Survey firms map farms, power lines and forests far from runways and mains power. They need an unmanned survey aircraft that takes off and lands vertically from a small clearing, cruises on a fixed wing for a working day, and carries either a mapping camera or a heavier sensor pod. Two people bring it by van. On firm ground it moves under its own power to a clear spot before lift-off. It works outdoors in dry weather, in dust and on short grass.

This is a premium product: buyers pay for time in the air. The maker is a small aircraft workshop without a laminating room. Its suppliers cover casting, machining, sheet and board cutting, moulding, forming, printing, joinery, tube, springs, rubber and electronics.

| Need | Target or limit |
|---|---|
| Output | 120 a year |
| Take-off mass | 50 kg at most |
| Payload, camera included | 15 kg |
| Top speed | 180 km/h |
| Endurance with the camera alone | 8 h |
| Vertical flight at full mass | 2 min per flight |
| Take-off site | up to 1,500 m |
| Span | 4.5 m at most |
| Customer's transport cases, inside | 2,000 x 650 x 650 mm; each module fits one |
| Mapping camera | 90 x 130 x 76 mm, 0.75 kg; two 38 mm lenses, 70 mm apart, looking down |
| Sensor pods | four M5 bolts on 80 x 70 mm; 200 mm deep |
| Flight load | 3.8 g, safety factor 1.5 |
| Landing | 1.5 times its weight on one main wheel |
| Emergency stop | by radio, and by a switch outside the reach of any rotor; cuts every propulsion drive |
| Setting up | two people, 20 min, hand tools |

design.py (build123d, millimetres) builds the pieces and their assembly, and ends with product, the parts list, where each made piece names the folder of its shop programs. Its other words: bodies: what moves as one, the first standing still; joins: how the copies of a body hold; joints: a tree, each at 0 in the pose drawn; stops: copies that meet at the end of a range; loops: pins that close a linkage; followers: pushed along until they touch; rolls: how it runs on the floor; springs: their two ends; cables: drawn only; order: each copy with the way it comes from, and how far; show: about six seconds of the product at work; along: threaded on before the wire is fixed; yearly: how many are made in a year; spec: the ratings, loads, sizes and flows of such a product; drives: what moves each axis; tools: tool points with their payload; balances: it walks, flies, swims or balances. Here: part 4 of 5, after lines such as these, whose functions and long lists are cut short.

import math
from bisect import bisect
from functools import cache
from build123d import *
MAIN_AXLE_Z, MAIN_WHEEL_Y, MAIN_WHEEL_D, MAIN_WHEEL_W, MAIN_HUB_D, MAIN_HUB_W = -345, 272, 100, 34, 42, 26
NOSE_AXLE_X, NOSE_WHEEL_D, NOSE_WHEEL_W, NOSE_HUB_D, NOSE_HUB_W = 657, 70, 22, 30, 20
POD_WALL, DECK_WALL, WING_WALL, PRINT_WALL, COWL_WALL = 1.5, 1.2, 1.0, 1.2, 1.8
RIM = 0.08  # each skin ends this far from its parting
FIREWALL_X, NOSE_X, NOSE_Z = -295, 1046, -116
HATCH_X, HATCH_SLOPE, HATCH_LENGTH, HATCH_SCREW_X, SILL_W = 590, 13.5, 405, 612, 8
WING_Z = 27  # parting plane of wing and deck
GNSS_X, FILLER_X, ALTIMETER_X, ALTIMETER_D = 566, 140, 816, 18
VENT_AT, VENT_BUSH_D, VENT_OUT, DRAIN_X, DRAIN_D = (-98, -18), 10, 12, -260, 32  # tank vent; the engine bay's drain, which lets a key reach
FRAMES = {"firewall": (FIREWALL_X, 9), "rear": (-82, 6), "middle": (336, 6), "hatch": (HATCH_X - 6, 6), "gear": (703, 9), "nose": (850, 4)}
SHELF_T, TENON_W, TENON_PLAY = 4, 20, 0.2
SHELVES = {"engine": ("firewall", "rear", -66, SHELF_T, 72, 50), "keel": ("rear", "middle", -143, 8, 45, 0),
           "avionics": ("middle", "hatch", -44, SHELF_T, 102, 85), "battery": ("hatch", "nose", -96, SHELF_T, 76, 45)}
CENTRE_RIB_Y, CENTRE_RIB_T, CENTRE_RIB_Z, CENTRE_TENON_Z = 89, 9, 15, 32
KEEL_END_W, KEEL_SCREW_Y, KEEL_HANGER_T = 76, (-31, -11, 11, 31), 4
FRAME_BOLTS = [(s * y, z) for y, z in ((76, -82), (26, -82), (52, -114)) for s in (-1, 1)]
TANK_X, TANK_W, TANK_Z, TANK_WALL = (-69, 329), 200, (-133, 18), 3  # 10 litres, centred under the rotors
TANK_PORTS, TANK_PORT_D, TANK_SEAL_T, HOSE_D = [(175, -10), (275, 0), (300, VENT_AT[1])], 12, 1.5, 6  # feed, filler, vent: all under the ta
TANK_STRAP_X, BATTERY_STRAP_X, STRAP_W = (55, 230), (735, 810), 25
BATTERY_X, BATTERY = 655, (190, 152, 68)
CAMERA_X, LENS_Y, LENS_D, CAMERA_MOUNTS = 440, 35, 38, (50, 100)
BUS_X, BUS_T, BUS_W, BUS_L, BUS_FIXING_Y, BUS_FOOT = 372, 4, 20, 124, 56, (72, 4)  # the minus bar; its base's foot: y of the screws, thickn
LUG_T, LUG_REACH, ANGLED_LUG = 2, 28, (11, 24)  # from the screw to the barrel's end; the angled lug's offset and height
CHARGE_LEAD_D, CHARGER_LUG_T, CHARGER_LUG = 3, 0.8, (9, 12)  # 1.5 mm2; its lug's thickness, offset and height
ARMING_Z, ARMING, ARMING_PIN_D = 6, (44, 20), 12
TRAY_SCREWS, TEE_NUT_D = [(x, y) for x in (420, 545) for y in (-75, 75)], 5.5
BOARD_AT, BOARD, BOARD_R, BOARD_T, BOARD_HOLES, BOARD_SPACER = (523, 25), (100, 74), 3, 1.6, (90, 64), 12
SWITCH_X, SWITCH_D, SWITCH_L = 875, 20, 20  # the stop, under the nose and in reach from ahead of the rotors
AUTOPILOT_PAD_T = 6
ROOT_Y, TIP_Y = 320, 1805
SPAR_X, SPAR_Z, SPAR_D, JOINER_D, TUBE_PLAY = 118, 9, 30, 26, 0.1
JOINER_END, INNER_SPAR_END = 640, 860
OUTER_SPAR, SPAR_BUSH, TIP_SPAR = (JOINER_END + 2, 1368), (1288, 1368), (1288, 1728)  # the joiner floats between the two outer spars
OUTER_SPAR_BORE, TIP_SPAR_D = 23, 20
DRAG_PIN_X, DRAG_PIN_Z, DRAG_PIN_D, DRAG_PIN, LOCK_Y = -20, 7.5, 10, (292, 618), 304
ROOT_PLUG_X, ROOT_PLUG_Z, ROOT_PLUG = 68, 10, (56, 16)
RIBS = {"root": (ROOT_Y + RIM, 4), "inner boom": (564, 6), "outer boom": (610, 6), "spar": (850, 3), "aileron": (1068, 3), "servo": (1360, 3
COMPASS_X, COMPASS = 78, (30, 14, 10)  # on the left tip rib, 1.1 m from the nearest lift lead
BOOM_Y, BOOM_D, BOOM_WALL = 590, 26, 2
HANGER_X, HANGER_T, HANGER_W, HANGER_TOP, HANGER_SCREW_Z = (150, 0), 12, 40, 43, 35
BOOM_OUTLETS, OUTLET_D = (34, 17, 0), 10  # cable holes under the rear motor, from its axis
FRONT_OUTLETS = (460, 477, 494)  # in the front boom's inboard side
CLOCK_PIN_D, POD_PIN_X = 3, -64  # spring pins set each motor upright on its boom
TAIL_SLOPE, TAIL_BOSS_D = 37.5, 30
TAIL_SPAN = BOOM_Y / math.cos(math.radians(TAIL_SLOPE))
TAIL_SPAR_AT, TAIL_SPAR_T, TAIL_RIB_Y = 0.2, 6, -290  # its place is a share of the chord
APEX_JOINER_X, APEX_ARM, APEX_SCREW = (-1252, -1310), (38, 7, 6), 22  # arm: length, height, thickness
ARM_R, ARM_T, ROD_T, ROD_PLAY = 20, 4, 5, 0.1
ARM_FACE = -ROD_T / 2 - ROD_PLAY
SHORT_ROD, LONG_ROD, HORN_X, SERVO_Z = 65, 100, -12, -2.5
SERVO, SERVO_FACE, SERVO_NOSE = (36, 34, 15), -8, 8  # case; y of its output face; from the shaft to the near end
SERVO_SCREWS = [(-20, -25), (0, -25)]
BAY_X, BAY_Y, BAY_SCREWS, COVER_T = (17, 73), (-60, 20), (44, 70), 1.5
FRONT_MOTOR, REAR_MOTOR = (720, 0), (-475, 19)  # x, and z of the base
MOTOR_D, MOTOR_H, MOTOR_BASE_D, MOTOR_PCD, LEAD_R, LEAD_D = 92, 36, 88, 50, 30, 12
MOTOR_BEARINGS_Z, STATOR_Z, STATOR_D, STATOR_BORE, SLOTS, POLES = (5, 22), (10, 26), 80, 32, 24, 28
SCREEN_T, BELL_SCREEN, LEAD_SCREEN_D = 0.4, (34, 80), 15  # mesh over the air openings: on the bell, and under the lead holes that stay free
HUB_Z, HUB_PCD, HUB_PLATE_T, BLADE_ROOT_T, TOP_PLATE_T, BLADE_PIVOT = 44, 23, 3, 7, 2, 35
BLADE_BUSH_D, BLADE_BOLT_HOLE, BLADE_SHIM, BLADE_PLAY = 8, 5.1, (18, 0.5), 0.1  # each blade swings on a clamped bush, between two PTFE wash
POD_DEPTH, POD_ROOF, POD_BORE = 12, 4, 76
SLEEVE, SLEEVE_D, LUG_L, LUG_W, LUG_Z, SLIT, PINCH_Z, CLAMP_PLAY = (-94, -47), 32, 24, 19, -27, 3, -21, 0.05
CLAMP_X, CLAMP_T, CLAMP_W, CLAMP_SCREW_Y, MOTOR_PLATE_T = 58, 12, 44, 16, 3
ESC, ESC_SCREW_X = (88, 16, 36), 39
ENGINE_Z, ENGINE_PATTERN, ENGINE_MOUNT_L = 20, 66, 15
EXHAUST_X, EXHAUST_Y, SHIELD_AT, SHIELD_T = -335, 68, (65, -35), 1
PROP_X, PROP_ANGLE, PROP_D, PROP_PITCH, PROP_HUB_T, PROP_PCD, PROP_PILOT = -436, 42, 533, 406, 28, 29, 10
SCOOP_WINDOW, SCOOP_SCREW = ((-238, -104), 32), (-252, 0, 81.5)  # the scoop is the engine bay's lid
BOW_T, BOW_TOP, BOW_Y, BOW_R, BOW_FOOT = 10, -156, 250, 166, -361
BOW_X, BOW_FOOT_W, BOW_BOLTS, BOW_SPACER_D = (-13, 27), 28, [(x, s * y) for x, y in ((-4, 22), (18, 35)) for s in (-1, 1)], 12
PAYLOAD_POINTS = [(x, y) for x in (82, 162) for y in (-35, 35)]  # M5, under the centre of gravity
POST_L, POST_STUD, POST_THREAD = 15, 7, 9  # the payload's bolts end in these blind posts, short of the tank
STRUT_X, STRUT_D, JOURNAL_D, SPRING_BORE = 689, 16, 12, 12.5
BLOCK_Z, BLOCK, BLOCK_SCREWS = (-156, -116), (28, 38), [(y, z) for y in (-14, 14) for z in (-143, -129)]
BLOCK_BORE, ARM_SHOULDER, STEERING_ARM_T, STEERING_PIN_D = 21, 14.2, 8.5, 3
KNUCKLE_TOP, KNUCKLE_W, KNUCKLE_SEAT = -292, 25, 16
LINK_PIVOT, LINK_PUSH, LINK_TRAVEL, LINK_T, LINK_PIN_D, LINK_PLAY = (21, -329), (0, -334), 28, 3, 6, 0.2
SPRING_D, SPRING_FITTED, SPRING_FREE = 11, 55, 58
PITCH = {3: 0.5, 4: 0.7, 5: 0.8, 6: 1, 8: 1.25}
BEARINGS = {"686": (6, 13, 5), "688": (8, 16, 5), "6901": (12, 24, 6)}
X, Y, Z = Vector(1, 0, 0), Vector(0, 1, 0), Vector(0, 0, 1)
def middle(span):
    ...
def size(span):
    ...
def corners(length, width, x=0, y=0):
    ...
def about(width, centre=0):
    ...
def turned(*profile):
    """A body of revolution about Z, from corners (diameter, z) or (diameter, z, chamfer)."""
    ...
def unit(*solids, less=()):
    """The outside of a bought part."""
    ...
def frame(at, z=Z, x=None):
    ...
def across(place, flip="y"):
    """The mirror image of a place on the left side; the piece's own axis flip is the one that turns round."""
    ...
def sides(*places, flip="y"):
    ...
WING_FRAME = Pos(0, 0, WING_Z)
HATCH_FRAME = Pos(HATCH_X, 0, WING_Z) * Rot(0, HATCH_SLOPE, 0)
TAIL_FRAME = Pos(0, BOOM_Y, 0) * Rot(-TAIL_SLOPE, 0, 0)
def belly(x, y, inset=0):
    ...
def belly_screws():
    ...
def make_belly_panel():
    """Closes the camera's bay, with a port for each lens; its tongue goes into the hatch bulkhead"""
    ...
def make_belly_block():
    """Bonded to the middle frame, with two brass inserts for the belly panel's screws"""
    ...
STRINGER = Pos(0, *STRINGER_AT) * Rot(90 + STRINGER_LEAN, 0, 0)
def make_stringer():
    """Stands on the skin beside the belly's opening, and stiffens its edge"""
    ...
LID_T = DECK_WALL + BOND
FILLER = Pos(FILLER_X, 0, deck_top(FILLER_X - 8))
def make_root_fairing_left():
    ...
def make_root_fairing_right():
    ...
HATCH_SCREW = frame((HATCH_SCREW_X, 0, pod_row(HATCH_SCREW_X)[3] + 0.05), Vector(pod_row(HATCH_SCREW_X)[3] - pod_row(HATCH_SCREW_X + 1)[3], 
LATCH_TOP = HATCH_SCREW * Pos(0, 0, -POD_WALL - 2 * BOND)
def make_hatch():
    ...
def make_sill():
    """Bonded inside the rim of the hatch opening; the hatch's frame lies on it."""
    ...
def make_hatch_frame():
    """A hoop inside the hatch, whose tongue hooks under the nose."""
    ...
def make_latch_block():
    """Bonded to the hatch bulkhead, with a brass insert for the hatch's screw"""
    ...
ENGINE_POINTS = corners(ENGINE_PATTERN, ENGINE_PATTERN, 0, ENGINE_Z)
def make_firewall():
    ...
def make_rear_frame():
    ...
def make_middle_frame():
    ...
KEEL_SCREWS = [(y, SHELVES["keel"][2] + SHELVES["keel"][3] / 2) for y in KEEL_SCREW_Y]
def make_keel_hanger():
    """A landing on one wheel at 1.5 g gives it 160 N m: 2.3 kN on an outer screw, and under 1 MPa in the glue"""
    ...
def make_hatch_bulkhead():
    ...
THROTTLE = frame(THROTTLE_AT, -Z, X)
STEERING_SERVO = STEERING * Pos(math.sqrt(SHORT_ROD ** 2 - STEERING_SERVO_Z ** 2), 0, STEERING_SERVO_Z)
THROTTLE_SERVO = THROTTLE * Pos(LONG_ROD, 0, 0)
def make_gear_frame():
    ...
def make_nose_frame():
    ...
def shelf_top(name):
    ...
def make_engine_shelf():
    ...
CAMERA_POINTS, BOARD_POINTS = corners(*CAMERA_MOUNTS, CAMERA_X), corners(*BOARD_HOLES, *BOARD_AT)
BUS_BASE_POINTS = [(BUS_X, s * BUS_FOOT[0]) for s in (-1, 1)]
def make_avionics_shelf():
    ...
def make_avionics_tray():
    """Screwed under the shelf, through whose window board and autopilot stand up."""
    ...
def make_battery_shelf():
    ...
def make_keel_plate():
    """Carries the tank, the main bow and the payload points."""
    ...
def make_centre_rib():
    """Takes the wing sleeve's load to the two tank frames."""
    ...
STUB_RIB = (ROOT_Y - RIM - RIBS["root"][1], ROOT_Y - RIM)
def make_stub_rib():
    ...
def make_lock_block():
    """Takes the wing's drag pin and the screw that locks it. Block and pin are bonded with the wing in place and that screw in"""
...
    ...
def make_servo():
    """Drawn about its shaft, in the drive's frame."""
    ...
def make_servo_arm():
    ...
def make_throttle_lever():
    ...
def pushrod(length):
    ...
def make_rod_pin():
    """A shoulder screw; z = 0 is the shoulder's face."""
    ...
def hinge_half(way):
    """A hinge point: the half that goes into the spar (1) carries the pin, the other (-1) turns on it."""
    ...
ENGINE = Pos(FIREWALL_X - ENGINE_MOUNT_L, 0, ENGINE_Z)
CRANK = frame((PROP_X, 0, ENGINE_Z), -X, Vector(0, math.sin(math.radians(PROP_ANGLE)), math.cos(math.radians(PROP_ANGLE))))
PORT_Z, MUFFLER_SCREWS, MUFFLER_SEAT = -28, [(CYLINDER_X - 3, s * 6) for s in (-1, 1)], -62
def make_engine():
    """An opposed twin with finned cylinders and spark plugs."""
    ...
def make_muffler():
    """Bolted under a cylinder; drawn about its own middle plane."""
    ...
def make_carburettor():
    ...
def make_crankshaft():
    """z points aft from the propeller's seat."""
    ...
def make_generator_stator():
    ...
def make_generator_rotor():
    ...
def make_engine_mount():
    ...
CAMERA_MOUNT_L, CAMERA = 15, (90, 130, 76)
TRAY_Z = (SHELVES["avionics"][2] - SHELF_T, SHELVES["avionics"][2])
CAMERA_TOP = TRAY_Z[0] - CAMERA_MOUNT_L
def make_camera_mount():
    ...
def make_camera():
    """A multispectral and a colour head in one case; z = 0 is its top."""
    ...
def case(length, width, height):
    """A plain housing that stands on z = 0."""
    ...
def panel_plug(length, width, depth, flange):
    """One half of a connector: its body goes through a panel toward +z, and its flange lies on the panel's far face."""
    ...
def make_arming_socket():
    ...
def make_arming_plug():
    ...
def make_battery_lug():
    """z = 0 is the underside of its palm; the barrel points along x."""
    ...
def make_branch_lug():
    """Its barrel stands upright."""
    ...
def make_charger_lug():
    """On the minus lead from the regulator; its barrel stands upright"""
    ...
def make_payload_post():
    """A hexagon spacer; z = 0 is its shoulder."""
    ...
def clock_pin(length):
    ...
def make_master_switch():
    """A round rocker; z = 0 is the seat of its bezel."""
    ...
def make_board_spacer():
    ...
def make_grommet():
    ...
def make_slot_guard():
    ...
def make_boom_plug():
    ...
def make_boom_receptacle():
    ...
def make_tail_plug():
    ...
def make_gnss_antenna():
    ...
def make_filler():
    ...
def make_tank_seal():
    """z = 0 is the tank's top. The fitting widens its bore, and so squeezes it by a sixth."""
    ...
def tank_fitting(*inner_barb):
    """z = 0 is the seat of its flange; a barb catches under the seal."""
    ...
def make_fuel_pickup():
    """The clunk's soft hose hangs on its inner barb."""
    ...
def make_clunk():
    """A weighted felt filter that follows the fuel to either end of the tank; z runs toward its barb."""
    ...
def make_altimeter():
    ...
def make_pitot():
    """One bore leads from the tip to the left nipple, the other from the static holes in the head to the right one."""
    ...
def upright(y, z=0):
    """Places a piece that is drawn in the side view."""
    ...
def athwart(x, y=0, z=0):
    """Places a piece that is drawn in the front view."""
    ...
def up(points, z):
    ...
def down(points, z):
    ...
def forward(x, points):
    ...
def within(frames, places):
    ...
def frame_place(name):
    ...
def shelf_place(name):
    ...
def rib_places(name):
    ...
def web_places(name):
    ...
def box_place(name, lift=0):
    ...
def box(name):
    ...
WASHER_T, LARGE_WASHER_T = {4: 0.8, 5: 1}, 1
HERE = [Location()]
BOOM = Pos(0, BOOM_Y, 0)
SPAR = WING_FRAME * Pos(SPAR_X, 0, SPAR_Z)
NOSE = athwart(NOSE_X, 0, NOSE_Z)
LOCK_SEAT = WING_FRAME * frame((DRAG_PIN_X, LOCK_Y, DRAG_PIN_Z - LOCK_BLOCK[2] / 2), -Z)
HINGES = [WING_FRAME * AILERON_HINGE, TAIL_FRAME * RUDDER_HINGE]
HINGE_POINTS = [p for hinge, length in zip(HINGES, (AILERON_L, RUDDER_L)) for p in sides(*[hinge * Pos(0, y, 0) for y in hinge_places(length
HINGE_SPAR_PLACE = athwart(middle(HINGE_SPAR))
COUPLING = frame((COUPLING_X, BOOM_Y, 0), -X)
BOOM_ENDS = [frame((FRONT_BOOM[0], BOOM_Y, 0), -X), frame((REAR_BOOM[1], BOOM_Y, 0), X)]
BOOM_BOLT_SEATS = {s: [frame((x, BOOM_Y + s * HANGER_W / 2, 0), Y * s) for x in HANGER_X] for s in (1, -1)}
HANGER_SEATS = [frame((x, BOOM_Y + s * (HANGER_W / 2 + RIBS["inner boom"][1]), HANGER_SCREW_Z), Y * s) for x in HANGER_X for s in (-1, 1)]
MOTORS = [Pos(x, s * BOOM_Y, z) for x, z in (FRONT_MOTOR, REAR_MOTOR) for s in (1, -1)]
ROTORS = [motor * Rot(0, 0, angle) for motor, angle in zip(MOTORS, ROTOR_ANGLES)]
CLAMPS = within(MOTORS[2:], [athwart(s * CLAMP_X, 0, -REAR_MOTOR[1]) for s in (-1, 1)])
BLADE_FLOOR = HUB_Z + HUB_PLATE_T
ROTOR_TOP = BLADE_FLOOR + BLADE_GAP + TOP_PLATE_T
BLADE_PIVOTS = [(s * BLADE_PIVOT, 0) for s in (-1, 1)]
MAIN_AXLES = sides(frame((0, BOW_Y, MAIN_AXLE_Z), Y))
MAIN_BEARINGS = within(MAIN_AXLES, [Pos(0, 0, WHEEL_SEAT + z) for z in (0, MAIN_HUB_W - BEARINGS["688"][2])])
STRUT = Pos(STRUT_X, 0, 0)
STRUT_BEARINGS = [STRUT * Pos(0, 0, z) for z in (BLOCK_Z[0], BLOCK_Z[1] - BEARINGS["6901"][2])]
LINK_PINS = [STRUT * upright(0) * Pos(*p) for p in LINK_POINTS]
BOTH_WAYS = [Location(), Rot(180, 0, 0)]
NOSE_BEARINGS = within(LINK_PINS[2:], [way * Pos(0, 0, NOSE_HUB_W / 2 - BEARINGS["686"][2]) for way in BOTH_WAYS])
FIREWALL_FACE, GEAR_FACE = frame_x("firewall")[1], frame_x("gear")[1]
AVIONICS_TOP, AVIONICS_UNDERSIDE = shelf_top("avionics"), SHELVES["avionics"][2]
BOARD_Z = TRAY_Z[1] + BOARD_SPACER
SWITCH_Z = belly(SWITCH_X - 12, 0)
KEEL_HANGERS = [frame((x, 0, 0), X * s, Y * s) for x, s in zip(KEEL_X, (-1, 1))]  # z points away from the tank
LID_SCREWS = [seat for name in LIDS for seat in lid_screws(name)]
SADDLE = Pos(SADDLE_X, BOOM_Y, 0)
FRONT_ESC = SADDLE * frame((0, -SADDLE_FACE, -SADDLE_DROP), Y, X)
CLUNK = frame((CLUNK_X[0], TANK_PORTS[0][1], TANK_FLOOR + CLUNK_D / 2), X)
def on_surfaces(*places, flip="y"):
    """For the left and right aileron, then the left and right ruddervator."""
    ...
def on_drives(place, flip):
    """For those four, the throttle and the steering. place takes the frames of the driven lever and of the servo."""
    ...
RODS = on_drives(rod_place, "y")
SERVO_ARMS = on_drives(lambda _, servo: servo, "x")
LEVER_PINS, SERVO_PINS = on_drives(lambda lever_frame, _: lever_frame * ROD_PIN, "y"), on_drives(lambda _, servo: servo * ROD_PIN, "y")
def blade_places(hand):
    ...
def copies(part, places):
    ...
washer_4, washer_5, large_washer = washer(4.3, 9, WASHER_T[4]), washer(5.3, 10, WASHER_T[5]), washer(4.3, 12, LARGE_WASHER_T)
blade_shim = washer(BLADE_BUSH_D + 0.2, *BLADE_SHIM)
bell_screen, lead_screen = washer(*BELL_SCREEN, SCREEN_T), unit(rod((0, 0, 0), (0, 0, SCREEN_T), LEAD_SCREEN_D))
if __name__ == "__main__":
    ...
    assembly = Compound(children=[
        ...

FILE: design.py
        *copies(insert(4, 8), within(LID_SCREWS, [Pos(0, 0, -LID_T - 0.3)])),  # Lid insert
        *copies(button_screw(4, 8), LID_SCREWS),  # Lid screw
        *copies(make_root_fairing_left(), [WING_FRAME]),  # Root fairing left
        *copies(make_root_fairing_right(), [WING_FRAME]),  # Root fairing right
        *copies(make_hatch(), [HATCH_FRAME]),  # Hatch
        *copies(make_hatch_frame(), [HATCH_FRAME * Pos(0, 0, SHELF_T / 2)]),  # Hatch frame
        *copies(make_sill(), sides(HATCH_FRAME * Pos(0, 0, -SHELF_T / 2), flip="z")),  # Sill
        *copies(make_latch_block(), HERE),  # Latch block
        *copies(insert(4, 8), [LATCH_TOP]),  # Latch insert
        *copies(button_screw(4, 8), [HATCH_SCREW]),  # Hatch screw
        *copies(make_firewall(), frame_place("firewall")),  # Firewall
        *copies(make_rear_frame(), frame_place("rear")),  # Rear frame
        *copies(make_middle_frame(), frame_place("middle")),  # Middle frame
        *copies(make_hatch_bulkhead(), frame_place("hatch")),  # Hatch bulkhead
        *copies(make_gear_frame(), frame_place("gear")),  # Gear frame
        *copies(make_nose_frame(), frame_place("nose")),  # Nose frame
        *copies(make_engine_shelf(), shelf_place("engine")),  # Engine shelf
        *copies(make_keel_plate(), shelf_place("keel")),  # Keel plate
        *copies(make_keel_hanger(), within(KEEL_HANGERS, [Pos(0, 0, KEEL_HANGER_T / 2)])),  # Keel hanger
        *copies(cap_screw(4, 14), within(KEEL_HANGERS, up(KEEL_SCREWS, KEEL_HANGER_T))),  # Keel screw
        *copies(large_washer, within(KEEL_HANGERS, down(FRAME_BOLTS, -FRAMES["rear"][1]))),  # Frame washer
        *copies(cap_screw(4, 18), within(KEEL_HANGERS, down(FRAME_BOLTS, -FRAMES["rear"][1] - LARGE_WASHER_T))),  # Frame bolt
        *copies(lock_nut(4), within(KEEL_HANGERS, up(FRAME_BOLTS, KEEL_HANGER_T))),  # Frame nut
        *copies(make_payload_post(), up(PAYLOAD_POINTS, SHELVES["keel"][2])),  # Payload post
        *copies(make_avionics_shelf(), shelf_place("avionics")),  # Avionics shelf
        *copies(make_battery_shelf(), shelf_place("battery")),  # Battery shelf
        *copies(make_centre_rib(), sides(upright(CENTRE_RIB_Y), flip="z")),  # Centre rib
        *copies(carbon_tube(about(2 * STUB_RIB[1]), SPAR_D, JOINER_D), [SPAR]),  # Wing sleeve
        *copies(carbon_tube(about(2 * JOINER_END), JOINER_D - TUBE_PLAY, 20), [SPAR]),  # Wing joiner
        *copies(make_stub_rib(), sides(upright(middle(STUB_RIB), WING_Z), flip="z")),  # Stub rib
        *copies(make_lock_block(), sides(WING_FRAME * Pos(DRAG_PIN_X, LOCK_Y, DRAG_PIN_Z))),  # Lock block
        *copies(washer_4, sides(LOCK_SEAT)),  # Lock washer
        *copies(cap_screw(4, 12), sides(LOCK_SEAT * Pos(0, 0, WASHER_T[4]))),  # Lock screw
        *copies(panel_plug(*ROOT_PLUG, size(STUB_RIB) + RIM, 8), sides(WING_FRAME * frame((ROOT_PLUG_X, ROOT_Y, ROOT_PLUG_Z), -Y, X))),  # Root socket
        *copies(make_scoop(), HERE),  # Scoop
        *copies(make_scoop_block(), HERE),  # Scoop block
        *copies(insert(4, 8), [SCOOP_INSERT]),  # Scoop insert
        *copies(button_screw(4, 12), [Pos(SCOOP_SCREW)]),  # Scoop screw
        *copies(make_belly_block(), HERE),  # Belly block
        *copies(make_stringer(), sides(STRINGER, flip="z")),  # Stringer
        *copies(insert(4, 8), within(belly_screws(), [Pos(0, 0, -POD_WALL - 0.6)])),  # Belly insert
        *copies(make_belly_panel(), HERE),  # Belly panel
        *copies(button_screw(4, 10), belly_screws()),  # Belly screw
        *copies(make_nose_cone(), [NOSE]),  # Nose cone
        *copies(make_pitot(), [NOSE]),  # Pitot probe

        *copies(make_fuel_tank(), HERE),  # Fuel tank
        *copies(make_tank_pad(), [Pos(x, 0, TANK_Z[0] - TANK_PAD_T / 2) for x in TANK_STRAP_X]),  # Tank pad
        *copies(make_tank_strap(), [Pos(x, 0, 0) for x in TANK_STRAP_X]),  # Tank strap
        *copies(make_tank_seal(), up(TANK_PORTS, TANK_Z[1])),  # Tank seal
        *copies(make_fuel_pickup(), up(TANK_PORTS[:1], TANK_Z[1] + TANK_SEAL_T)),  # Fuel pickup
        *copies(make_clunk(), [CLUNK]),  # Clunk
        *copies(tank_fitting(), up(TANK_PORTS[1:], TANK_Z[1] + TANK_SEAL_T)),  # Tank fitting
        *copies(washer(HOSE_D, VENT_BUSH_D, 6), up([VENT_AT], belly(*VENT_AT) - 1.5)),  # Vent bush
        *copies(make_filler(), [FILLER]),  # Filler

        *copies(case(*BATTERY), [Pos(BATTERY_X + BATTERY[0] / 2, 0, shelf_top("battery"))]),  # Lift battery
        *copies(make_battery_strap(), [Pos(x, 0, 0) for x in BATTERY_STRAP_X]),  # Battery strap
        *copies(make_arming_socket(), [frame((HATCH_X, 0, ARMING_Z), -X, Y)]),  # Arming socket
        *copies(make_arming_plug(), [frame((HATCH_X, 0, ARMING_Z), -X, Y)]),  # Arming plug
        *copies(make_master_switch(), [Pos(SWITCH_X, 0, SWITCH_Z)]),  # Master switch
        *copies(box("current"), box_place("current")),  # Current sensor
        *copies(box("contactor"), box_place("contactor")),  # Contactor
        *copies(box("fuses"), box_place("fuses")),  # Fuse block
        *copies(make_bus_base(), HERE),  # Bus base
        *copies(cap_screw(3, 14), up(BUS_BASE_POINTS, AVIONICS_TOP + BUS_FOOT[1])),  # Bus base screw
        *copies(lock_nut(3), down(BUS_BASE_POINTS, AVIONICS_UNDERSIDE)),  # Bus base nut
        *copies(insert(4, 8), up(BUS_FIXINGS, BUS_BASE_TOP)),  # Bus insert
        *copies(make_bus_bar(), [Pos(0, 0, BUS_TOP - BUS_T / 2)]),  # Bus bar
        *copies(button_screw(4, 10), up(BUS_FIXINGS, BUS_TOP)),  # Bus screw
        *copies(make_battery_lug(), up(BUS_TERMINALS[:1], BUS_TOP)),  # Battery lug
        *copies(make_branch_lug(), up(BUS_TERMINALS[1:-1], BUS_TOP)),  # Branch lug
        *copies(make_charger_lug(), up(BUS_TERMINALS[-1:], BUS_TOP)),  # Charger lug
        *copies(cap_screw(5, 14), up(BUS_TERMINALS[:-1], BUS_TOP + LUG_T) + up(BUS_TERMINALS[-1:], BUS_TOP + CHARGER_LUG_T)),  # Terminal screw
        *copies(lock_nut(5), [place * Rot(180, 0, 0) for place in up(BUS_TERMINALS, BUS_BASE_TOP)]),  # Terminal nut
        *copies(make_avionics_tray(), [Pos(0, 0, middle(TRAY_Z))]),  # Avionics tray
        *copies(make_tee_nut(), up(TRAY_SCREWS, AVIONICS_TOP)),  # Tee nut

        *copies(button_screw(4, 10), down(TRAY_SCREWS, TRAY_Z[0])),  # Tray screw
        *copies(make_power_board(), [Pos(*BOARD_AT, BOARD_Z)]),  # Power board
        *copies(make_board_spacer(), up(BOARD_POINTS, TRAY_Z[1])),  # Board spacer
        *copies(button_screw(3, 6), up(BOARD_POINTS, BOARD_Z + BOARD_T)),  # Board screw
        *copies(button_screw(3, 8), down(BOARD_POINTS, TRAY_Z[0])),  # Spacer screw
        *copies(make_autopilot_pad(), box_place("autopilot", -AUTOPILOT_PAD_T / 2)),  # Autopilot pad
        *copies(box("autopilot"), box_place("autopilot")),  # Autopilot
        *copies(box("radio"), box_place("radio")),  # Radio
        *copies(box("airspeed"), box_place("airspeed")),  # Airspeed sensor
        *copies(make_gnss_antenna(), HERE),  # GNSS antenna
        *copies(make_altimeter(), [Pos(ALTIMETER_X, 0, belly(ALTIMETER_X - 13, 0))]),  # Altimeter
        *copies(make_camera(), [Pos(CAMERA_X, 0, CAMERA_TOP)]),  # Camera
        *copies(make_camera_mount(), up(CAMERA_POINTS, CAMERA_TOP)),  # Camera mount
        *copies(button_screw(3, 8), up(CAMERA_POINTS, TRAY_Z[1])),  # Camera screw
        *copies(box("ignition"), box_place("ignition")),  # Ignition
        *copies(box("regulator"), box_place("regulator")),  # Regulator
        *copies(box("backup"), box_place("backup")),  # Backup battery

        *copies(make_engine(), [ENGINE]),  # Engine
        *copies(make_muffler(), sides(ENGINE * Pos(0, EXHAUST_Y, 0))),  # Muffler
        *copies(cap_screw(4, 40), sides(*within([ENGINE * Pos(0, EXHAUST_Y, 0)], down(MUFFLER_SCREWS, MUFFLER_SEAT)))),  # Muffler screw
        *copies(make_carburettor(), [ENGINE]),  # Carburettor
        *copies(make_throttle_lever(), [THROTTLE]),  # Throttle lever
        *copies(make_generator_stator(), [ENGINE]),  # Generator stator
        *copies(make_generator_rotor(), [CRANK]),  # Generator rotor
        *copies(make_crankshaft(), [CRANK]),  # Crankshaft
        *copies(make_engine_mount(), forward(ENGINE.position.X, ENGINE_POINTS)),  # Engine mount
        *copies(make_shaft_washer(), forward(FIREWALL_FACE, ENGINE_POINTS)),  # Mount washer
        *copies(cap_screw(5, 16), forward(FIREWALL_FACE + THICK_WASHER_T, ENGINE_POINTS)),  # Mount screw
        *copies(cap_screw(5, 10), [frame((ENGINE.position.X - 5, *p), -X) for p in ENGINE_POINTS]),  # Engine screw
        *copies(make_propeller(), [CRANK]),  # Propeller
        *copies(make_propeller_washer(), [CRANK * Pos(0, 0, PROP_HUB_T + 1.5)]),  # Propeller washer
        *copies(cap_screw(5, 40), within([CRANK], up(PROP_POINTS, PROP_HUB_T + 3))),  # Propeller bolt
        *copies(make_heat_shield(), sides(athwart(FIREWALL_X - SHIELD_T / 2, *SHIELD_AT), flip="x")),  # Heat shield
        *copies(make_cowl(), HERE),  # Cowl
        *copies(make_upper_cowl_block(), HERE),  # Upper cowl block
        *copies(make_lower_cowl_block(), HERE),  # Lower cowl block
        *copies(insert(4, 8), within(cowl_screws(1) + cowl_screws(-1), [Pos(0, 0, -COWL_WALL - 0.6)])),  # Cowl insert
        *copies(button_screw(4, 10), cowl_screws(1) + cowl_screws(-1)),  # Cowl screw

        *copies(make_wing_top_left(), [WING_FRAME]),  # Wing top left
        *copies(make_wing_top_right(), [WING_FRAME]),  # Wing top right
        *copies(make_wing_bottom_left(), [WING_FRAME]),  # Wing bottom left
        *copies(make_wing_bottom_right(), [WING_FRAME]),  # Wing bottom right
        *copies(make_winglet_left(), [WING_FRAME * WINGLET_FRAME]),  # Winglet left
        *copies(make_winglet_right(), [across(WING_FRAME * WINGLET_FRAME)]),  # Winglet right
        *copies(carbon_tube((WING_SKIN[0], INNER_SPAR_END), SPAR_D, JOINER_D), sides(SPAR, flip="x")),  # Inner spar
        *copies(carbon_tube(OUTER_SPAR, JOINER_D - TUBE_PLAY, OUTER_SPAR_BORE), sides(SPAR, flip="x")),  # Outer spar
        *copies(carbon_tube(SPAR_BUSH, OUTER_SPAR_BORE - TUBE_PLAY, TIP_SPAR_D), sides(SPAR, flip="x")),  # Spar bush
        *copies(carbon_tube(TIP_SPAR, TIP_SPAR_D - TUBE_PLAY, 18), sides(SPAR, flip="x")),  # Tip spar
        *copies(make_drag_pin(), sides(WING_FRAME * frame((DRAG_PIN_X, DRAG_PIN[0], DRAG_PIN_Z), Y, X), flip="x")),  # Drag pin
        *copies(make_root_rib(), rib_places("root")),  # Root rib
        *copies(make_inner_boom_rib(), rib_places("inner boom")),  # Inner boom rib
        *copies(make_outer_boom_rib(), rib_places("outer boom")),  # Outer boom rib
        *copies(make_spar_rib(), rib_places("spar")),  # Spar rib
        *copies(make_aileron_rib(), rib_places("aileron")),  # Aileron rib
        *copies(make_servo_rib(), rib_places("servo")),  # Servo rib
        *copies(make_outer_rib(), rib_places("outer")),  # Outer rib
        *copies(make_tip_rib(), rib_places("tip")),  # Tip rib
        *copies(make_root_web(), web_places("root")),  # Root web
        *copies(make_boom_web(), web_places("boom")),  # Boom web
        *copies(make_middle_web(), web_places("middle")),  # Middle web
        *copies(make_aileron_web(), web_places("aileron")),  # Aileron web
        *copies(make_servo_web(), web_places("servo")),  # Servo web
        *copies(make_wing_tape_left(), [WING_FRAME]),  # Wing tape left
        *copies(make_wing_tape_right(), [WING_FRAME]),  # Wing tape right
        *copies(make_edge_strip(), sides(WING_FRAME * EDGE_STRIP_FRAME)),  # Edge strip
        *copies(case(*COMPASS), [frame((COMPASS_X, RIBS["tip"][0], WING_Z + COMPASS[1] / 2), -Y, X)]),  # Compass
        *copies(make_aileron_spar(), sides(HINGES[0] * HINGE_SPAR_PLACE, flip="z")),  # Aileron spar
        *copies(panel_plug(*ROOT_PLUG, RIBS["root"][1] + RIM, 8), sides(WING_FRAME * frame((ROOT_PLUG_X, ROOT_Y, ROOT_PLUG_Z), Y, X))),  # Root plug
        *copies(make_aileron(), sides(HINGES[0])),  # Aileron

        *copies(make_tail_outer_left(), [TAIL_FRAME]),  # Tail outer left
        *copies(make_tail_outer_right(), [across(TAIL_FRAME)]),  # Tail outer right
        *copies(make_tail_inner_left(), [TAIL_FRAME]),  # Tail inner left
        *copies(make_tail_inner_right(), [across(TAIL_FRAME)]),  # Tail inner right
        *copies(make_apex_left(), [TAIL_FRAME]),  # Apex left
        *copies(make_apex_right(), [across(TAIL_FRAME)]),  # Apex right
        *copies(make_apex_joiner(), [athwart(x, 0, TAIL_SPAN * math.sin(math.radians(TAIL_SLOPE))) for x in APEX_JOINER_X]),  # Apex joiner
        *copies(button_screw(3, 10), sides(*[TAIL_FRAME * Pos(x, APEX_SCREW - TAIL_SPAN, APEX_SEAT) for x in APEX_JOINER_X])),  # Apex screw
        *copies(make_tail_root(), sides(TAIL_FRAME, flip="z")),  # Tail root
        *copies(make_tail_spar(), sides(TAIL_FRAME * frame(TAIL_SPAR[0], size(TAIL_SPAR).cross(Z), size(TAIL_SPAR)), flip="z")),  # Tail spar
        *copies(make_tail_rib(), sides(TAIL_FRAME * upright(TAIL_RIB_Y), flip="z")),  # Tail rib
        *copies(make_tail_tape(), sides(TAIL_FRAME, flip="z")),  # Tail tape
        *copies(make_rudder_spar(), sides(HINGES[1] * HINGE_SPAR_PLACE, flip="z")),  # Rudder spar
        *copies(make_ruddervator(), sides(HINGES[1])),  # Ruddervator

        *copies(hinge_half(1), HINGE_POINTS),  # Hinge fork
        *copies(hinge_half(-1), HINGE_POINTS),  # Hinge eye
        *copies(make_aileron_horn(), sides(HINGES[0] * upright(0), flip="z")),  # Aileron horn
        *copies(make_rudder_horn(), sides(HINGES[1] * upright(0), flip="z")),  # Rudder horn
        *copies(make_servo_frame(), on_surfaces(BAY)),  # Servo frame
        *copies(make_servo_cover(), on_surfaces(BAY * Pos(0, 0, -COVER_T / 2), flip="z")),  # Servo cover
        *copies(make_cover_screw(), on_surfaces(*within([BAY], down(corners(*BAY_SCREWS), -COVER_T)))),  # Cover screw
        *copies(make_servo(), on_drives(lambda _, servo: servo, "z")),  # Servo
        *copies(make_servo_arm(), SERVO_ARMS),  # Servo arm
        *copies(button_screw(3, 6), on_surfaces(*within([SURFACE_SERVO], down(SERVO_SCREWS, -SERVO[2] / 2 - COVER_T)))),  # Servo screw
        *copies(button_screw(3, 8), within([THROTTLE_SERVO], up(SERVO_SCREWS, SERVO[2] / 2 + SHELF_T))),  # Throttle servo screw
        *copies(button_screw(3, 14), within([STEERING_SERVO], up(SERVO_SCREWS, SERVO[2] / 2 + FRAMES["gear"][1]))),  # Steering servo screw
        *copies(pushrod(SHORT_ROD), RODS[:4] + RODS[5:]),  # Pushrod
        *copies(pushrod(LONG_ROD), RODS[4:5]),  # Throttle rod
        *copies(make_rod_pin(), LEVER_PINS),  # Lever pin
        *copies(make_rod_pin(), SERVO_PINS),  # Arm pin

        *copies(make_boom_hanger(), sides(*[athwart(x, BOOM_Y) for x in HANGER_X], flip="z")),  # Boom hanger
        *copies(washer_4, sides(*HANGER_SEATS)),  # Hanger washer
        *copies(cap_screw(4, 16), sides(*within(HANGER_SEATS, [Pos(0, 0, WASHER_T[4])]))),  # Hanger screw
        *copies(make_boom_socket(), sides(BOOM)),  # Boom socket
        *copies(make_boom_receptacle(), sides(*BOOM_ENDS)),  # Boom receptacle
        *copies(make_boom_plug(), sides(*BOOM_ENDS)),  # Boom plug
        *copies(make_slot_guard(), sides(BOOM)),  # Slot guard
        *copies(washer_4, sides(*BOOM_BOLT_SEATS[1], *BOOM_BOLT_SEATS[-1])),  # Boom washer
        *copies(cap_screw(4, 50), sides(*within(BOOM_BOLT_SEATS[1], [Pos(0, 0, WASHER_T[4])]))),  # Boom bolt
        *copies(lock_nut(4), sides(*within(BOOM_BOLT_SEATS[-1], [Pos(0, 0, WASHER_T[4])]))),  # Boom nut
        *copies(make_front_boom(), sides(BOOM, flip="z")),  # Front boom
        *copies(make_rear_boom(), sides(BOOM)),  # Rear boom
        *copies(make_grommet(), sides(*[Pos(REAR_MOTOR[0] + x, BOOM_Y, 0) for x in BOOM_OUTLETS]) + sides(*[frame((x, BOOM_Y, 0), Y, X) for x in FRONT_OUTLETS])),  # Grommet
        *copies(make_coupling_spigot(), sides(COUPLING)),  # Coupling spigot
        *copies(make_union_nut(), sides(COUPLING)),  # Union nut
        *copies(unit(Solid.make_torus((BOOM_D + O_RING) / 2, O_RING / 2)), sides(COUPLING * Pos(0, 0, middle(O_RING_GROOVE)))),  # Nut ring
        *copies(make_coupling_sleeve(), sides(COUPLING)),  # Coupling sleeve
        *copies(make_tail_plug(), sides(COUPLING)),  # Tail socket
        *copies(make_tail_plug(), sides(COUPLING * Pos(0, 0, 9))),  # Tail plug
        *copies(make_tail_stub(), sides(BOOM)),  # Tail stub

        *copies(make_motor_pod(), MOTORS[:2]),  # Motor pod
        *copies(clock_pin(SLEEVE_D), within(MOTORS[:2], [frame((POD_PIN_X, 0, 0), Y)])),  # Pod pin
        *copies(make_controller_saddle(), sides(SADDLE, flip="x")),  # Controller saddle
        *copies(make_controller(), sides(FRONT_ESC)),  # Front controller
        *copies(button_screw(3, 8), sides(*within([FRONT_ESC], up([(s * ESC_SCREW_X, 0) for s in (-1, 1)], SADDLE_SCREW_SEAT)))),  # Saddle screw
        *copies(cap_screw(4, 18), within(MOTORS[:2], [frame((x, -LUG_W / 2, PINCH_Z), -Y) for x in PINCH_X]) + within(CLAMPS, [frame((-LUG_W / 2, PINCH_Z, 0), -X)])),  # Pinch screw
        *copies(button_screw(4, 10), within(MOTORS[:2], down(MOTOR_POINTS, -POD_ROOF))),  # Front motor screw
        *copies(make_motor_clamp(), CLAMPS),  # Motor clamp
        *copies(clock_pin(CLAMP_W - 4), within(CLAMPS, [frame((0, 0, 0), X)])),  # Clamp pin
        *copies(make_motor_plate(), within(MOTORS[2:], [Pos(0, 0, -MOTOR_PLATE_T / 2)])),  # Motor plate
        *copies(button_screw(4, 8), within(MOTORS[2:], up(CLAMP_POINTS, 0))),  # Plate screw
        *copies(button_screw(4, 8), within(MOTORS[2:], down(MOTOR_POINTS, -MOTOR_PLATE_T))),  # Rear motor screw
        *copies(make_controller(), sides(MOTORS[2] * Pos(0, LEAD_R, -MOTOR_PLATE_T))),  # Rear controller
        *copies(button_screw(3, 8), sides(*within(MOTORS[2:3], up(ESC_POINTS[1::2], 0)))),  # Controller screw
        *copies(make_motor_base(), MOTORS),  # Motor base
        *copies(washer(LEAD_D - 1.6, LEAD_D, BASE_T + POD_ROOF), [m * Pos(0, s * LEAD_R, -t) for m, s, t in zip(MOTORS, (-1, 1, 1, -1), (POD_ROOF,) * 2 + (MOTOR_PLATE_T,) * 2)]),  # Lead bush
        *copies(make_stator(), MOTORS),  # Stator
        *copies(lead_screen, [m * Pos(0, s * LEAD_R, -POD_ROOF - SCREEN_T) for m, s in zip(MOTORS[:2], (1, -1))]),  # Front screen
        *copies(lead_screen, [m * Pos(x, y, -MOTOR_PLATE_T - SCREEN_T) for m, s in zip(MOTORS[2:], (1, -1)) for x, y in ((LEAD_R, 0), (-LEAD_R, 0), (0, -s * LEAD_R))]),  # Rear screen
        *copies(bearing_ring("6901", False), within(MOTORS, [Pos(0, 0, z) for z in MOTOR_BEARINGS_Z])),  # Motor bearing outer
        *copies(bearing_ring("6901", True), within(MOTORS, [Pos(0, 0, z) for z in MOTOR_BEARINGS_Z])),  # Motor bearing inner
        *copies(make_motor_bell(), ROTORS),  # Motor bell
        *copies(make_magnet_ring(), ROTORS),  # Magnet ring
        *copies(bell_screen, within(ROTORS, up([(0, 0)], MOTOR_H))),  # Bell screen
        *copies(make_motor_shaft(), ROTORS),  # Motor shaft
        *copies(make_shaft_washer(), within(ROTORS, [Pos(0, 0, MOTOR_BEARINGS_Z[0] - THICK_WASHER_T)])),  # Shaft washer
        *copies(button_screw(5, 8), within(ROTORS, down([(0, 0)], MOTOR_BEARINGS_Z[0] - THICK_WASHER_T))),  # Shaft screw
        *copies(make_rotor_hub(), within(ROTORS, [Pos(0, 0, HUB_Z + HUB_PLATE_T / 2)])),  # Rotor hub
        *copies(button_screw(3, 8), within(ROTORS, up(HUB_POINTS, HUB_Z + HUB_PLATE_T))),  # Hub screw
        *copies(lift_blade(1), blade_places(1)),  # Blade CCW
        *copies(lift_blade(-1), blade_places(-1)),  # Blade CW
        *copies(make_rotor_top_plate(), within(ROTORS, [Pos(0, 0, ROTOR_TOP - TOP_PLATE_T / 2)])),  # Rotor top plate
        *copies(make_blade_bush(), within(ROTORS, up(BLADE_PIVOTS, BLADE_FLOOR))),  # Blade bush
        *copies(blade_shim, within(ROTORS, up(BLADE_PIVOTS, BLADE_FLOOR) + up(BLADE_PIVOTS, BLADE_FLOOR + BLADE_GAP - BLADE_SHIM[1]))),  # Blade shim
        *copies(washer_5, within(ROTORS, up(BLADE_PIVOTS, ROTOR_TOP))),  # Blade washer
        *copies(cap_screw(5, 20), within(ROTORS, up(BLADE_PIVOTS, ROTOR_TOP + WASHER_T[5]))),  # Blade bolt
        *copies(lock_nut(5), within(ROTORS, down(BLADE_PIVOTS, HUB_Z))),  # Blade nut

        *copies(make_main_bow(), HERE),  # Main bow
        *copies(make_bow_spacer(), up(BOW_BOLTS, BOW_TOP)),  # Bow spacer
        *copies(washer_5, down(BOW_BOLTS, BOW_TOP - BOW_T)),  # Bow washer
        *copies(cap_screw(5, 30), down(BOW_BOLTS, BOW_TOP - BOW_T - WASHER_T[5])),  # Bow bolt
        *copies(make_main_axle(), MAIN_AXLES),  # Main axle
        *copies(lock_nut(8), within(MAIN_AXLES, down([(0, 0)], -BOW_T))),  # Axle nut
        *copies(washer_5, within(MAIN_AXLES, [Pos(0, 0, WHEEL_SEAT + MAIN_HUB_W)])),  # Axle washer
        *copies(button_screw(5, 8), within(MAIN_AXLES, [Pos(0, 0, WHEEL_SEAT + MAIN_HUB_W + WASHER_T[5])])),  # Axle screw
        *copies(wheel_hub(MAIN_HUB_D, MAIN_HUB_W, "688"), within(MAIN_AXLES, [Pos(0, 0, MAIN_WHEEL_Y - BOW_Y)])),  # Main hub
        *copies(tyre(MAIN_WHEEL_D, MAIN_WHEEL_W, MAIN_HUB_D, MAIN_HUB_W), within(MAIN_AXLES, [Pos(0, 0, MAIN_WHEEL_Y - BOW_Y)])),  # Main tyre
        *copies(bearing_ring("688", False), MAIN_BEARINGS),  # Main bearing outer
        *copies(bearing_ring("688", True), MAIN_BEARINGS),  # Main bearing inner

        *copies(make_nose_block(), [STRUT]),  # Nose block
        *copies(large_washer, forward(GEAR_FACE, BLOCK_SCREWS)),  # Block washer
        *copies(cap_screw(4, 18), forward(GEAR_FACE + LARGE_WASHER_T, BLOCK_SCREWS)),  # Block screw
        *copies(bearing_ring("6901", False), STRUT_BEARINGS),  # Strut bearing outer
        *copies(bearing_ring("6901", True), STRUT_BEARINGS),  # Strut bearing inner
        *copies(make_nose_strut(), [STRUT]),  # Nose strut
        *copies(make_steering_arm(), [STRUT]),  # Steering arm
        *copies(unit(turned((0, 0), (STEERING_PIN_D, 0, 0.3), (STEERING_PIN_D, 18, 0.3), (0, 18))), [STRUT * frame((0, -9, STEERING_PIN_Z), Y)]),  # Steering pin
        *copies(make_knuckle(), [STRUT * upright(0)]),  # Knuckle
        *copies(button_screw(4, 25), [frame((STRUT_X, KNUCKLE_W / 2, KNUCKLE_SCREW_Z), Y)]),  # Knuckle screw
        *copies(make_strut_spring(), [STRUT * Pos(0, 0, SPRING_Z[0])]),  # Strut spring
        *copies(make_plunger(), [STRUT * Pos(0, 0, PLUNGER_Z)]),  # Plunger
        *copies(make_trailing_link(), [STRUT * upright(s * (LINK_GAP + LINK_T) / 2) for s in (-1, 1)]),  # Trailing link
        *copies(make_link_pin(), LINK_PINS[:2]),  # Link pin
        *copies(make_nose_axle(), LINK_PINS[2:]),  # Nose axle
        *copies(button_screw(3, 8), [pin * way * Pos(0, 0, LINK_GAP / 2 + LINK_T) for way in BOTH_WAYS for pin in LINK_PINS]),  # Link screw
        *copies(make_axle_spacer(), within(LINK_PINS[2:], [way * Pos(0, 0, NOSE_HUB_W / 2) for way in BOTH_WAYS])),  # Axle spacer
        *copies(make_bearing_spacer(), within(LINK_PINS[2:], [Pos(0, 0, BEARINGS["686"][2] - NOSE_HUB_W / 2)])),  # Bearing spacer
        *copies(wheel_hub(NOSE_HUB_D, NOSE_HUB_W, "686"), LINK_PINS[2:]),  # Nose hub
        *copies(tyre(NOSE_WHEEL_D, NOSE_WHEEL_W, NOSE_HUB_D, NOSE_HUB_W), LINK_PINS[2:]),  # Nose tyre
        *copies(bearing_ring("686", False), NOSE_BEARINGS),  # Nose bearing outer
        *copies(bearing_ring("686", True), NOSE_BEARINGS),  # Nose bearing inner
    ])


# ================================================================ Pieces

WHITE, BLACK, BARE = "white paint", "black paint", "aluminium"
BLACK_ANODISED, RED_ANODISED = "black anodised", "#c0301e anodised"
AL, AL7 = "aluminium 6061-T6", "aluminium 7075-T6"


def made(material, finish, names):
    return {name: {"folder": name.lower().replace(" ", "_"), "material": material, "finish": finish} for name in names.split(", ")}


def standard(item, names, **more):
    return {name: {"bought": item, **more} for name in names.split(", ")}


def bought(item, material, finish, grams, *threads, **more):
    return {"bought": item, "material": material, "finish": finish, "grams": grams, **({"threads": list(threads)} if threads else {}), **more}


def thread(d, start, end, male=False, pitch=None):
    return {"male": male, "d": d, "pitch": pitch or PITCH[d], "from": list(start), "to": list(end)}


ENGINE_UNIT = "61 cc twin two-stroke gasoline motor 5.2 kW with carburettor and 300 W ring generator"
SERVO_UNIT = "digital wing servo 24 V, 1.5 A at 3 N m, steel gears, with arm"
MOTOR_KIT = "frameless outrunner motor 8016, 24 slots, 28 poles, 200 rpm/V, 51.8 V 5 kW"
ARM_THREAD = thread(3, (0, ARM_FACE, -ARM_R), (0, ARM_FACE - ARM_T, -ARM_R))

PIECES = {
    **made("PC", WHITE, "Fuselage left, Fuselage right, Deck, Root fairing left, Root fairing right, Hatch, Wing top left, Wing top right, Wing bottom left, Wing bottom right, "
                        "Tail outer left, Tail outer right, Tail inner left, Tail inner right"),
    **made("PA12", WHITE, "Scoop, Belly panel, Tank lid, Avionics lid, Winglet left, Winglet right, Tail root, Apex left, Apex right"),
    **made("PA6-GF30", WHITE, "Cowl"),
    **made("PA12", "white plastic", "Latch block, Scoop block, Belly block, Upper cowl block, Lower cowl block, Servo frame, Bus base, Tank ledge, Avionics ledge"),
    **made("PA12", BLACK, "Controller saddle"),
    **made("plywood", "birch", "Firewall, Rear frame, Middle frame, Hatch bulkhead, Gear frame, Nose frame, Engine shelf, Avionics shelf, Avionics tray, Battery shelf, Centre rib, Sill, Stringer, Hatch frame, "
                               "Inner boom rib, Outer boom rib, Spar rib, Aileron rib, Servo rib, Outer rib, Tip rib, Root web, Boom web, Middle web, Aileron web, Servo web, "
                               "Aileron spar, Rudder spar, Tail spar, Tail rib"),
    **made("spruce", WHITE, "Aileron, Ruddervator"),
    **made("spruce", "spruce", "Edge strip"),
    **made("foam", "black rubber", "Tank pad, Autopilot pad"),
    **made("HDPE", "white plastic", "Fuel tank"),
    **made("copper", "copper", "Bus bar"),
    **made("FR4", "green", "Power board"),
    **made(AL7, BLACK, "Main bow"),
    **made(AL7, BLACK_ANODISED, "Motor plate, Rotor hub, Rotor top plate"),
    **made(AL7, WHITE, "Boom socket"),
    **made(AL7, BARE, "Keel plate, Keel hanger, Root rib, Stub rib, Apex joiner, Drag pin, Nose strut, Trailing link, Propeller washer"),
    **made(AL, BLACK_ANODISED, "Motor pod, Motor clamp, Motor base, Motor bell, Coupling spigot, Servo cover"),
    **made(AL, WHITE, "Boom hanger, Nose cone, Aileron horn, Rudder horn"),
    **made(AL, RED_ANODISED, "Coupling sleeve, Union nut"),
    **made(AL, BARE, "Lock block, Bow spacer, Nose block, Steering arm, Knuckle, Axle spacer, Bearing spacer, Shaft washer, Heat shield"),
    **made("stainless steel 303", "stainless steel", "Motor shaft, Blade bush, Main axle, Link pin, Nose axle"),
    **made("acetal (POM)", "white plastic", "Plunger"),

    **standard("ISO4762 M3x14", "Bus base screw"),
    **standard("ISO4762 M4x12", "Lock screw"),
    **standard("ISO4762 M4x14", "Keel screw"),
    **standard("ISO4762 M4x16", "Hanger screw"),
    **standard("ISO4762 M4x18", "Pinch screw, Block screw, Frame bolt", finish="blackened steel"),
    **standard("ISO4762 M4x40", "Muffler screw"),
    **standard("ISO4762 M4x50", "Boom bolt"),
    **standard("ISO4762 M5x10", "Engine screw"),
    **standard("ISO4762 M5x14", "Terminal screw", finish="zinc steel"),
    **standard("ISO4762 M5x16", "Mount screw"),
    **standard("ISO4762 M5x20", "Blade bolt", finish="blackened steel"),
    **standard("ISO4762 M5x30", "Bow bolt", finish="blackened steel"),
    **standard("ISO4762 M5x40", "Propeller bolt"),
    **standard("ISO7380 M3x6", "Board screw, Servo screw", finish="blackened steel"),
    **standard("ISO7380 M3x8", "Spacer screw, Camera screw, Throttle servo screw, Saddle screw, Controller screw, Hub screw, Link screw"),
    **standard("ISO7380 M3x10", "Apex screw"),
    **standard("ISO7380 M3x14", "Steering servo screw"),
    **standard("ISO7380 M4x8", "Hatch screw, Plate screw, Rear motor screw"),
    **standard("ISO7380 M4x8", "Lid screw", finish=WHITE),
    **standard("ISO7380 M4x10", "Front motor screw, Cowl screw, Belly screw, Tray screw, Bus screw"),
    **standard("ISO7380 M4x12", "Scoop screw"),
    **standard("ISO7380 M4x25", "Knuckle screw", finish="zinc steel"),
    **standard("ISO7380 M5x8", "Shaft screw, Axle screw"),
    **standard("TAPPING 2.2x6.5", "Cover screw", finish="blackened steel"),
    **standard("ISO10511 M3", "Bus base nut"),
    **standard("ISO10511 M4", "Boom nut, Frame nut"),
    **standard("ISO7040 M5", "Blade nut, Terminal nut"),
    **standard("ISO7040 M8", "Axle nut"),
    **standard("ISO7089 M4", "Hanger washer, Lock washer, Boom washer"),
    **standard("ISO7089 M5", "Bow washer, Axle washer, Blade washer"),
    **standard("INSERT M4x8", "Latch insert, Cowl insert, Scoop insert, Belly insert, Lid insert, Bus insert"),
    **standard("ISO2338 3x18", "Steering pin"),
    **standard("ORING 26x1.5", "Nut ring"),
    **standard("BEARING 6901", "Motor bearing outer, Motor bearing inner, Strut bearing outer, Strut bearing inner"),
    **standard("BEARING 688", "Main bearing outer, Main bearing inner"),
    **standard("BEARING 686", "Nose bearing outer, Nose bearing inner"),

    # The inner tubes are telescoping ones, ground 0.1 under the bores that they go into
    "Wing sleeve": bought("carbon tube 30 x 26 x 640", "carbon fibre", BLACK, 175),
    "Wing joiner": bought("ground carbon tube 25.9 x 20 x 1280", "carbon fibre", BLACK, 420),
    "Inner spar": bought("carbon tube 30 x 26 x 540", "carbon fibre", BLACK, 147),
    "Outer spar": bought("ground carbon tube 25.9 x 23 x 726", "carbon fibre", BLACK, 125),
    "Spar bush": bought("ground carbon tube 22.9 x 20 x 80", "carbon fibre", BLACK, 12),
    "Tip spar": bought("ground carbon tube 19.9 x 18 x 440", "carbon fibre", BLACK, 39),
    # At 130 GPa a boom has 1,400 N m2, and the tail keeps three quarters of its effect at top speed
    "Front boom": bought("roll-wrapped carbon tube 26 x 22 x 535, cut and drilled", "carbon fibre", BLACK, 124),
    "Rear boom": bought("roll-wrapped carbon tube 26 x 22 x 1071, cut and drilled", "carbon fibre", BLACK, 250),
    "Tail stub": bought("roll-wrapped carbon tube 26 x 22 x 120", "carbon fibre", BLACK, 28),
    **{f"Wing tape {side}": bought("glass seam tape 30 x 1465, with resin", "glass fibre", "white fabric", 27) for side in ("left", "right")},
    "Tail tape": bought("glass seam tape 25 x 642, with resin", "glass fibre", "white fabric", 10),
    "Rear keel tape": bought("glass seam tape 40 x 575, with resin", "glass fibre", "white fabric", 15),
    "Front keel tape": bought("glass seam tape 40 x 410, with resin", "glass fibre", "white fabric", 11),
    "Propeller": bought("laminated beech pusher propeller 21 x 16 in, varnished and balanced", "beech", "beech", 130),
    "Strut spring": bought(f"polyurethane spring {SPRING_D} x {SPRING_FREE} free length, 95 Shore A, 75 N/mm", "TPU", "#c0301e rubber", 7),
    **{name: bought("large washer ISO 7093 M4", "steel", "zinc steel", 0.8) for name in ("Block washer", "Frame washer")},
    "Blade shim": bought("PTFE thrust washer 8 x 18 x 0.5", "PTFE", "black plastic", 0.2),
    "Pod pin": bought("spring pin ISO 8752 3 x 32", "stainless steel", "stainless steel", 1.1),
    "Clamp pin": bought("spring pin ISO 8752 3 x 40", "stainless steel", "stainless steel", 1.4),

    "Payload post": bought("hexagon spacer M5 x 15, male and female", "stainless steel", "stainless steel", 9, thread(5, (0, 0, 0), (0, 0, POST_STUD), True), thread(5, (0, 0, -POST_L), (0, 0, POST_THREAD - POST_L))),
    "Tee nut": bought("tee nut M4 x 4", "steel", "zinc steel", 1.6, thread(4, (0, 0, 1), (0, 0, -3.8))),
    "Root socket": bought("blind-mate wing connector 4 x 180 A + 12 x 5 A, socket", "PA6", "black plastic", 30),
    "Root plug": bought("blind-mate wing connector 4 x 180 A + 12 x 5 A, plug", "PA6", "black plastic", 30),
    "Boom receptacle": bought("round boom connector 2 x 180 A + 5 x 5 A, receptacle", "PA6", "black plastic", 12),
    "Boom plug": bought("round boom connector 2 x 180 A + 5 x 5 A, plug", "PA6", "black plastic", 10),
    "Tail socket": bought("round connector 3 poles 5 A, socket", "PA6", "black plastic", 3),
    "Tail plug": bought("round connector 3 poles 5 A, plug", "PA6", "black plastic", 3),
    "Pitot probe": bought("pitot-static probe 4 mm with two nipples", "aluminium", "dark grey paint", 3),
    "Tank strap": bought("hook-and-loop strap 25 x 700", "fabric", "black fabric", 14, flexible=True),
    "Battery strap": bought("hook-and-loop strap 25 x 500", "fabric", "black fabric", 10, flexible=True),
    "Tank seal": bought("fuel tank grommet for a 12 mm hole", "rubber NBR", "black rubber", 1),
    "Tank fitting": bought("push-in tank fitting 8 mm with 4 mm barb", "brass", "brass", 5),
    "Fuel pickup": bought("push-in tank fitting 8 mm with two 4 mm barbs", "brass", "brass", 6),
    "Clunk": bought("felt fuel clunk 10 x 22 with 4 mm barb", "brass", "brass", 10),
    "Filler": bought("fuel filler dot with cap, 4 mm barb", "aluminium", WHITE, 5),
    "Lift battery": bought("lithium polymer battery 14S 51.8 V 16 Ah 45C with 700 A fuse, protection, balancer and thermistor", "lithium polymer", "dark grey plastic", 4550),
    "Backup battery": bought("sealed lithium polymer battery 6S 22.2 V 1.3 Ah 25C with protection and thermistor", "lithium polymer", "dark grey plastic", 210),
    "Arming socket": bought("anti-spark connector 2 x 350 A, 700 A peak, panel socket", "PA6", "black plastic", 45),
    "Arming plug": bought("anti-spark connector 2 x 350 A, 700 A peak, plug", "PA6", "black plastic", 45),
    "Master switch": bought("sealed round rocker switch 16 A 24 V", "PA6", "white plastic", 6),
    "Current sensor": bought("current and voltage sensor 700 A 60 V", "PA6", "black plastic", 70),
    "Contactor": bought("solid-state contactor 60 V 400 A, 800 A peak, with pre-charge, 24 V control", "aluminium", BARE, 110),
    "Fuse block": bought("covered fuse block 70 V with four 150 A bolt-down fuses and one of 5 A", "PBT", "black plastic", 160),
    "Battery lug": bought("cable lug 35 mm2 M5", "copper", "tin", 14),
    "Branch lug": bought("cable lug 10 mm2 M5, angled 90 degrees", "copper", "tin", 5),
    "Charger lug": bought("cable lug 1.5 mm2 M5, angled 90 degrees", "copper", "tin", 1),
    "Board spacer": bought("hexagon spacer M3 x 12", "brass", "brass", 2, thread(3, (0, 0, 0), (0, 0, BOARD_SPACER))),
    "Autopilot": bought("autopilot 5 V 3 W with inertial unit, barometer and 16 outputs", "aluminium", "dark grey paint", 75),
    "Radio": bought("data radio 900 MHz 5 V 1 W with patch antenna", "aluminium", "dark grey paint", 55),
    "Airspeed sensor": bought("air data sensor 5 V, differential and static pressure", "ABS", "black plastic", 6),
    "GNSS antenna": bought("satellite receiver 5 V", "ABS", "black plastic", 30),
    "Compass": bought("compass module 5 V with CAN bus", "ABS", "black plastic", 6),
    "Altimeter": bought("laser altimeter 5 V, 40 m", "ABS", "black plastic", 12),
    "Camera": bought("multispectral and colour mapping camera 24 V 10 W", "aluminium", "dark grey paint", 750, *[thread(3, (*p, 0), (*p, -7)) for p in corners(*CAMERA_MOUNTS)]),
    "Camera mount": bought("rubber bobbin 12 x 15, M3 stud and M3 nut", "rubber", "black rubber", 4, thread(3, (0, 0, 0), (0, 0, -5), True), thread(3, (0, 0, CAMERA_MOUNT_L), (0, 0, CAMERA_MOUNT_L - 5))),
    "Ignition": bought("potted twin capacitor-discharge ignition 4.8 to 8.4 V with speed output", "aluminium", BARE, 190),
    "Regulator": bought("potted generator rectifier and regulator 24 V 300 W with backup switch-over and 14S charger 2 A", "aluminium", BARE, 150),
    "Engine": bought(ENGINE_UNIT, "aluminium", "dark grey paint", 1100, *[thread(4, (x, s * EXHAUST_Y + y, PORT_Z), (x, s * EXHAUST_Y + y, PORT_Z + 8)) for x, y in MUFFLER_SCREWS for s in (-1, 1)]),
    "Crankshaft": bought(ENGINE_UNIT, "steel", BARE, 330, *[thread(5, (*p, 0), (*p, -14)) for p in PROP_POINTS]),
    "Carburettor": bought(ENGINE_UNIT, "aluminium", BARE, 125),
    "Throttle lever": bought(ENGINE_UNIT, "steel", "steel", 5, ARM_THREAD),
    "Muffler": bought("can muffler for a 30 cc cylinder", "aluminium", BARE, 100),
    "Generator stator": bought(ENGINE_UNIT, "steel", "copper", 260),
    "Generator rotor": bought(ENGINE_UNIT, "steel", BLACK, 190),
    "Engine mount": bought("rubber bobbin 20 x 15, two M5 nuts", "silicone", "black rubber", 14, thread(5, (0, 0, 0), (0, 0, 5.5)), thread(5, (0, 0, ENGINE_MOUNT_L), (0, 0, ENGINE_MOUNT_L - 5.5))),
    "Servo": bought(SERVO_UNIT, "aluminium", BLACK, 56, *[thread(3, (*p, s * SERVO[2] / 2), (*p, s * 1.5)) for p in SERVO_SCREWS for s in (-1, 1)]),
    "Servo arm": bought(SERVO_UNIT, "aluminium", BLACK, 4, ARM_THREAD),
    "Pushrod": bought("M3 pushrod with two rod ends, 65 mm", "steel", "blackened steel", 7),
    "Throttle rod": bought("M3 pushrod with two rod ends, 100 mm", "steel", "blackened steel", 9),
    **{name: bought("shoulder screw 4 x 5, M3", "steel", "blackened steel", 1.2, thread(3, (0, 0, 0), (0, 0, -ARM_T), True)) for name in ("Lever pin", "Arm pin")},
    **{name: bought("pinned hinge point 4 mm", "PA6", "white plastic", 0.4) for name in ("Hinge fork", "Hinge eye")},
    "Grommet": bought("cable grommet for a 10 mm hole", "rubber", "black rubber", 0.4),
    "Slot guard": bought("oval cable grommet for a 62 x 16 slot", "rubber", "black rubber", 1.5),
    "Vent bush": bought("hose bush 10 x 6", "rubber NBR", "black rubber", 0.4),
    "Lead bush": bought("cable bush 12 x 10", "silicone", "black rubber", 0.3),
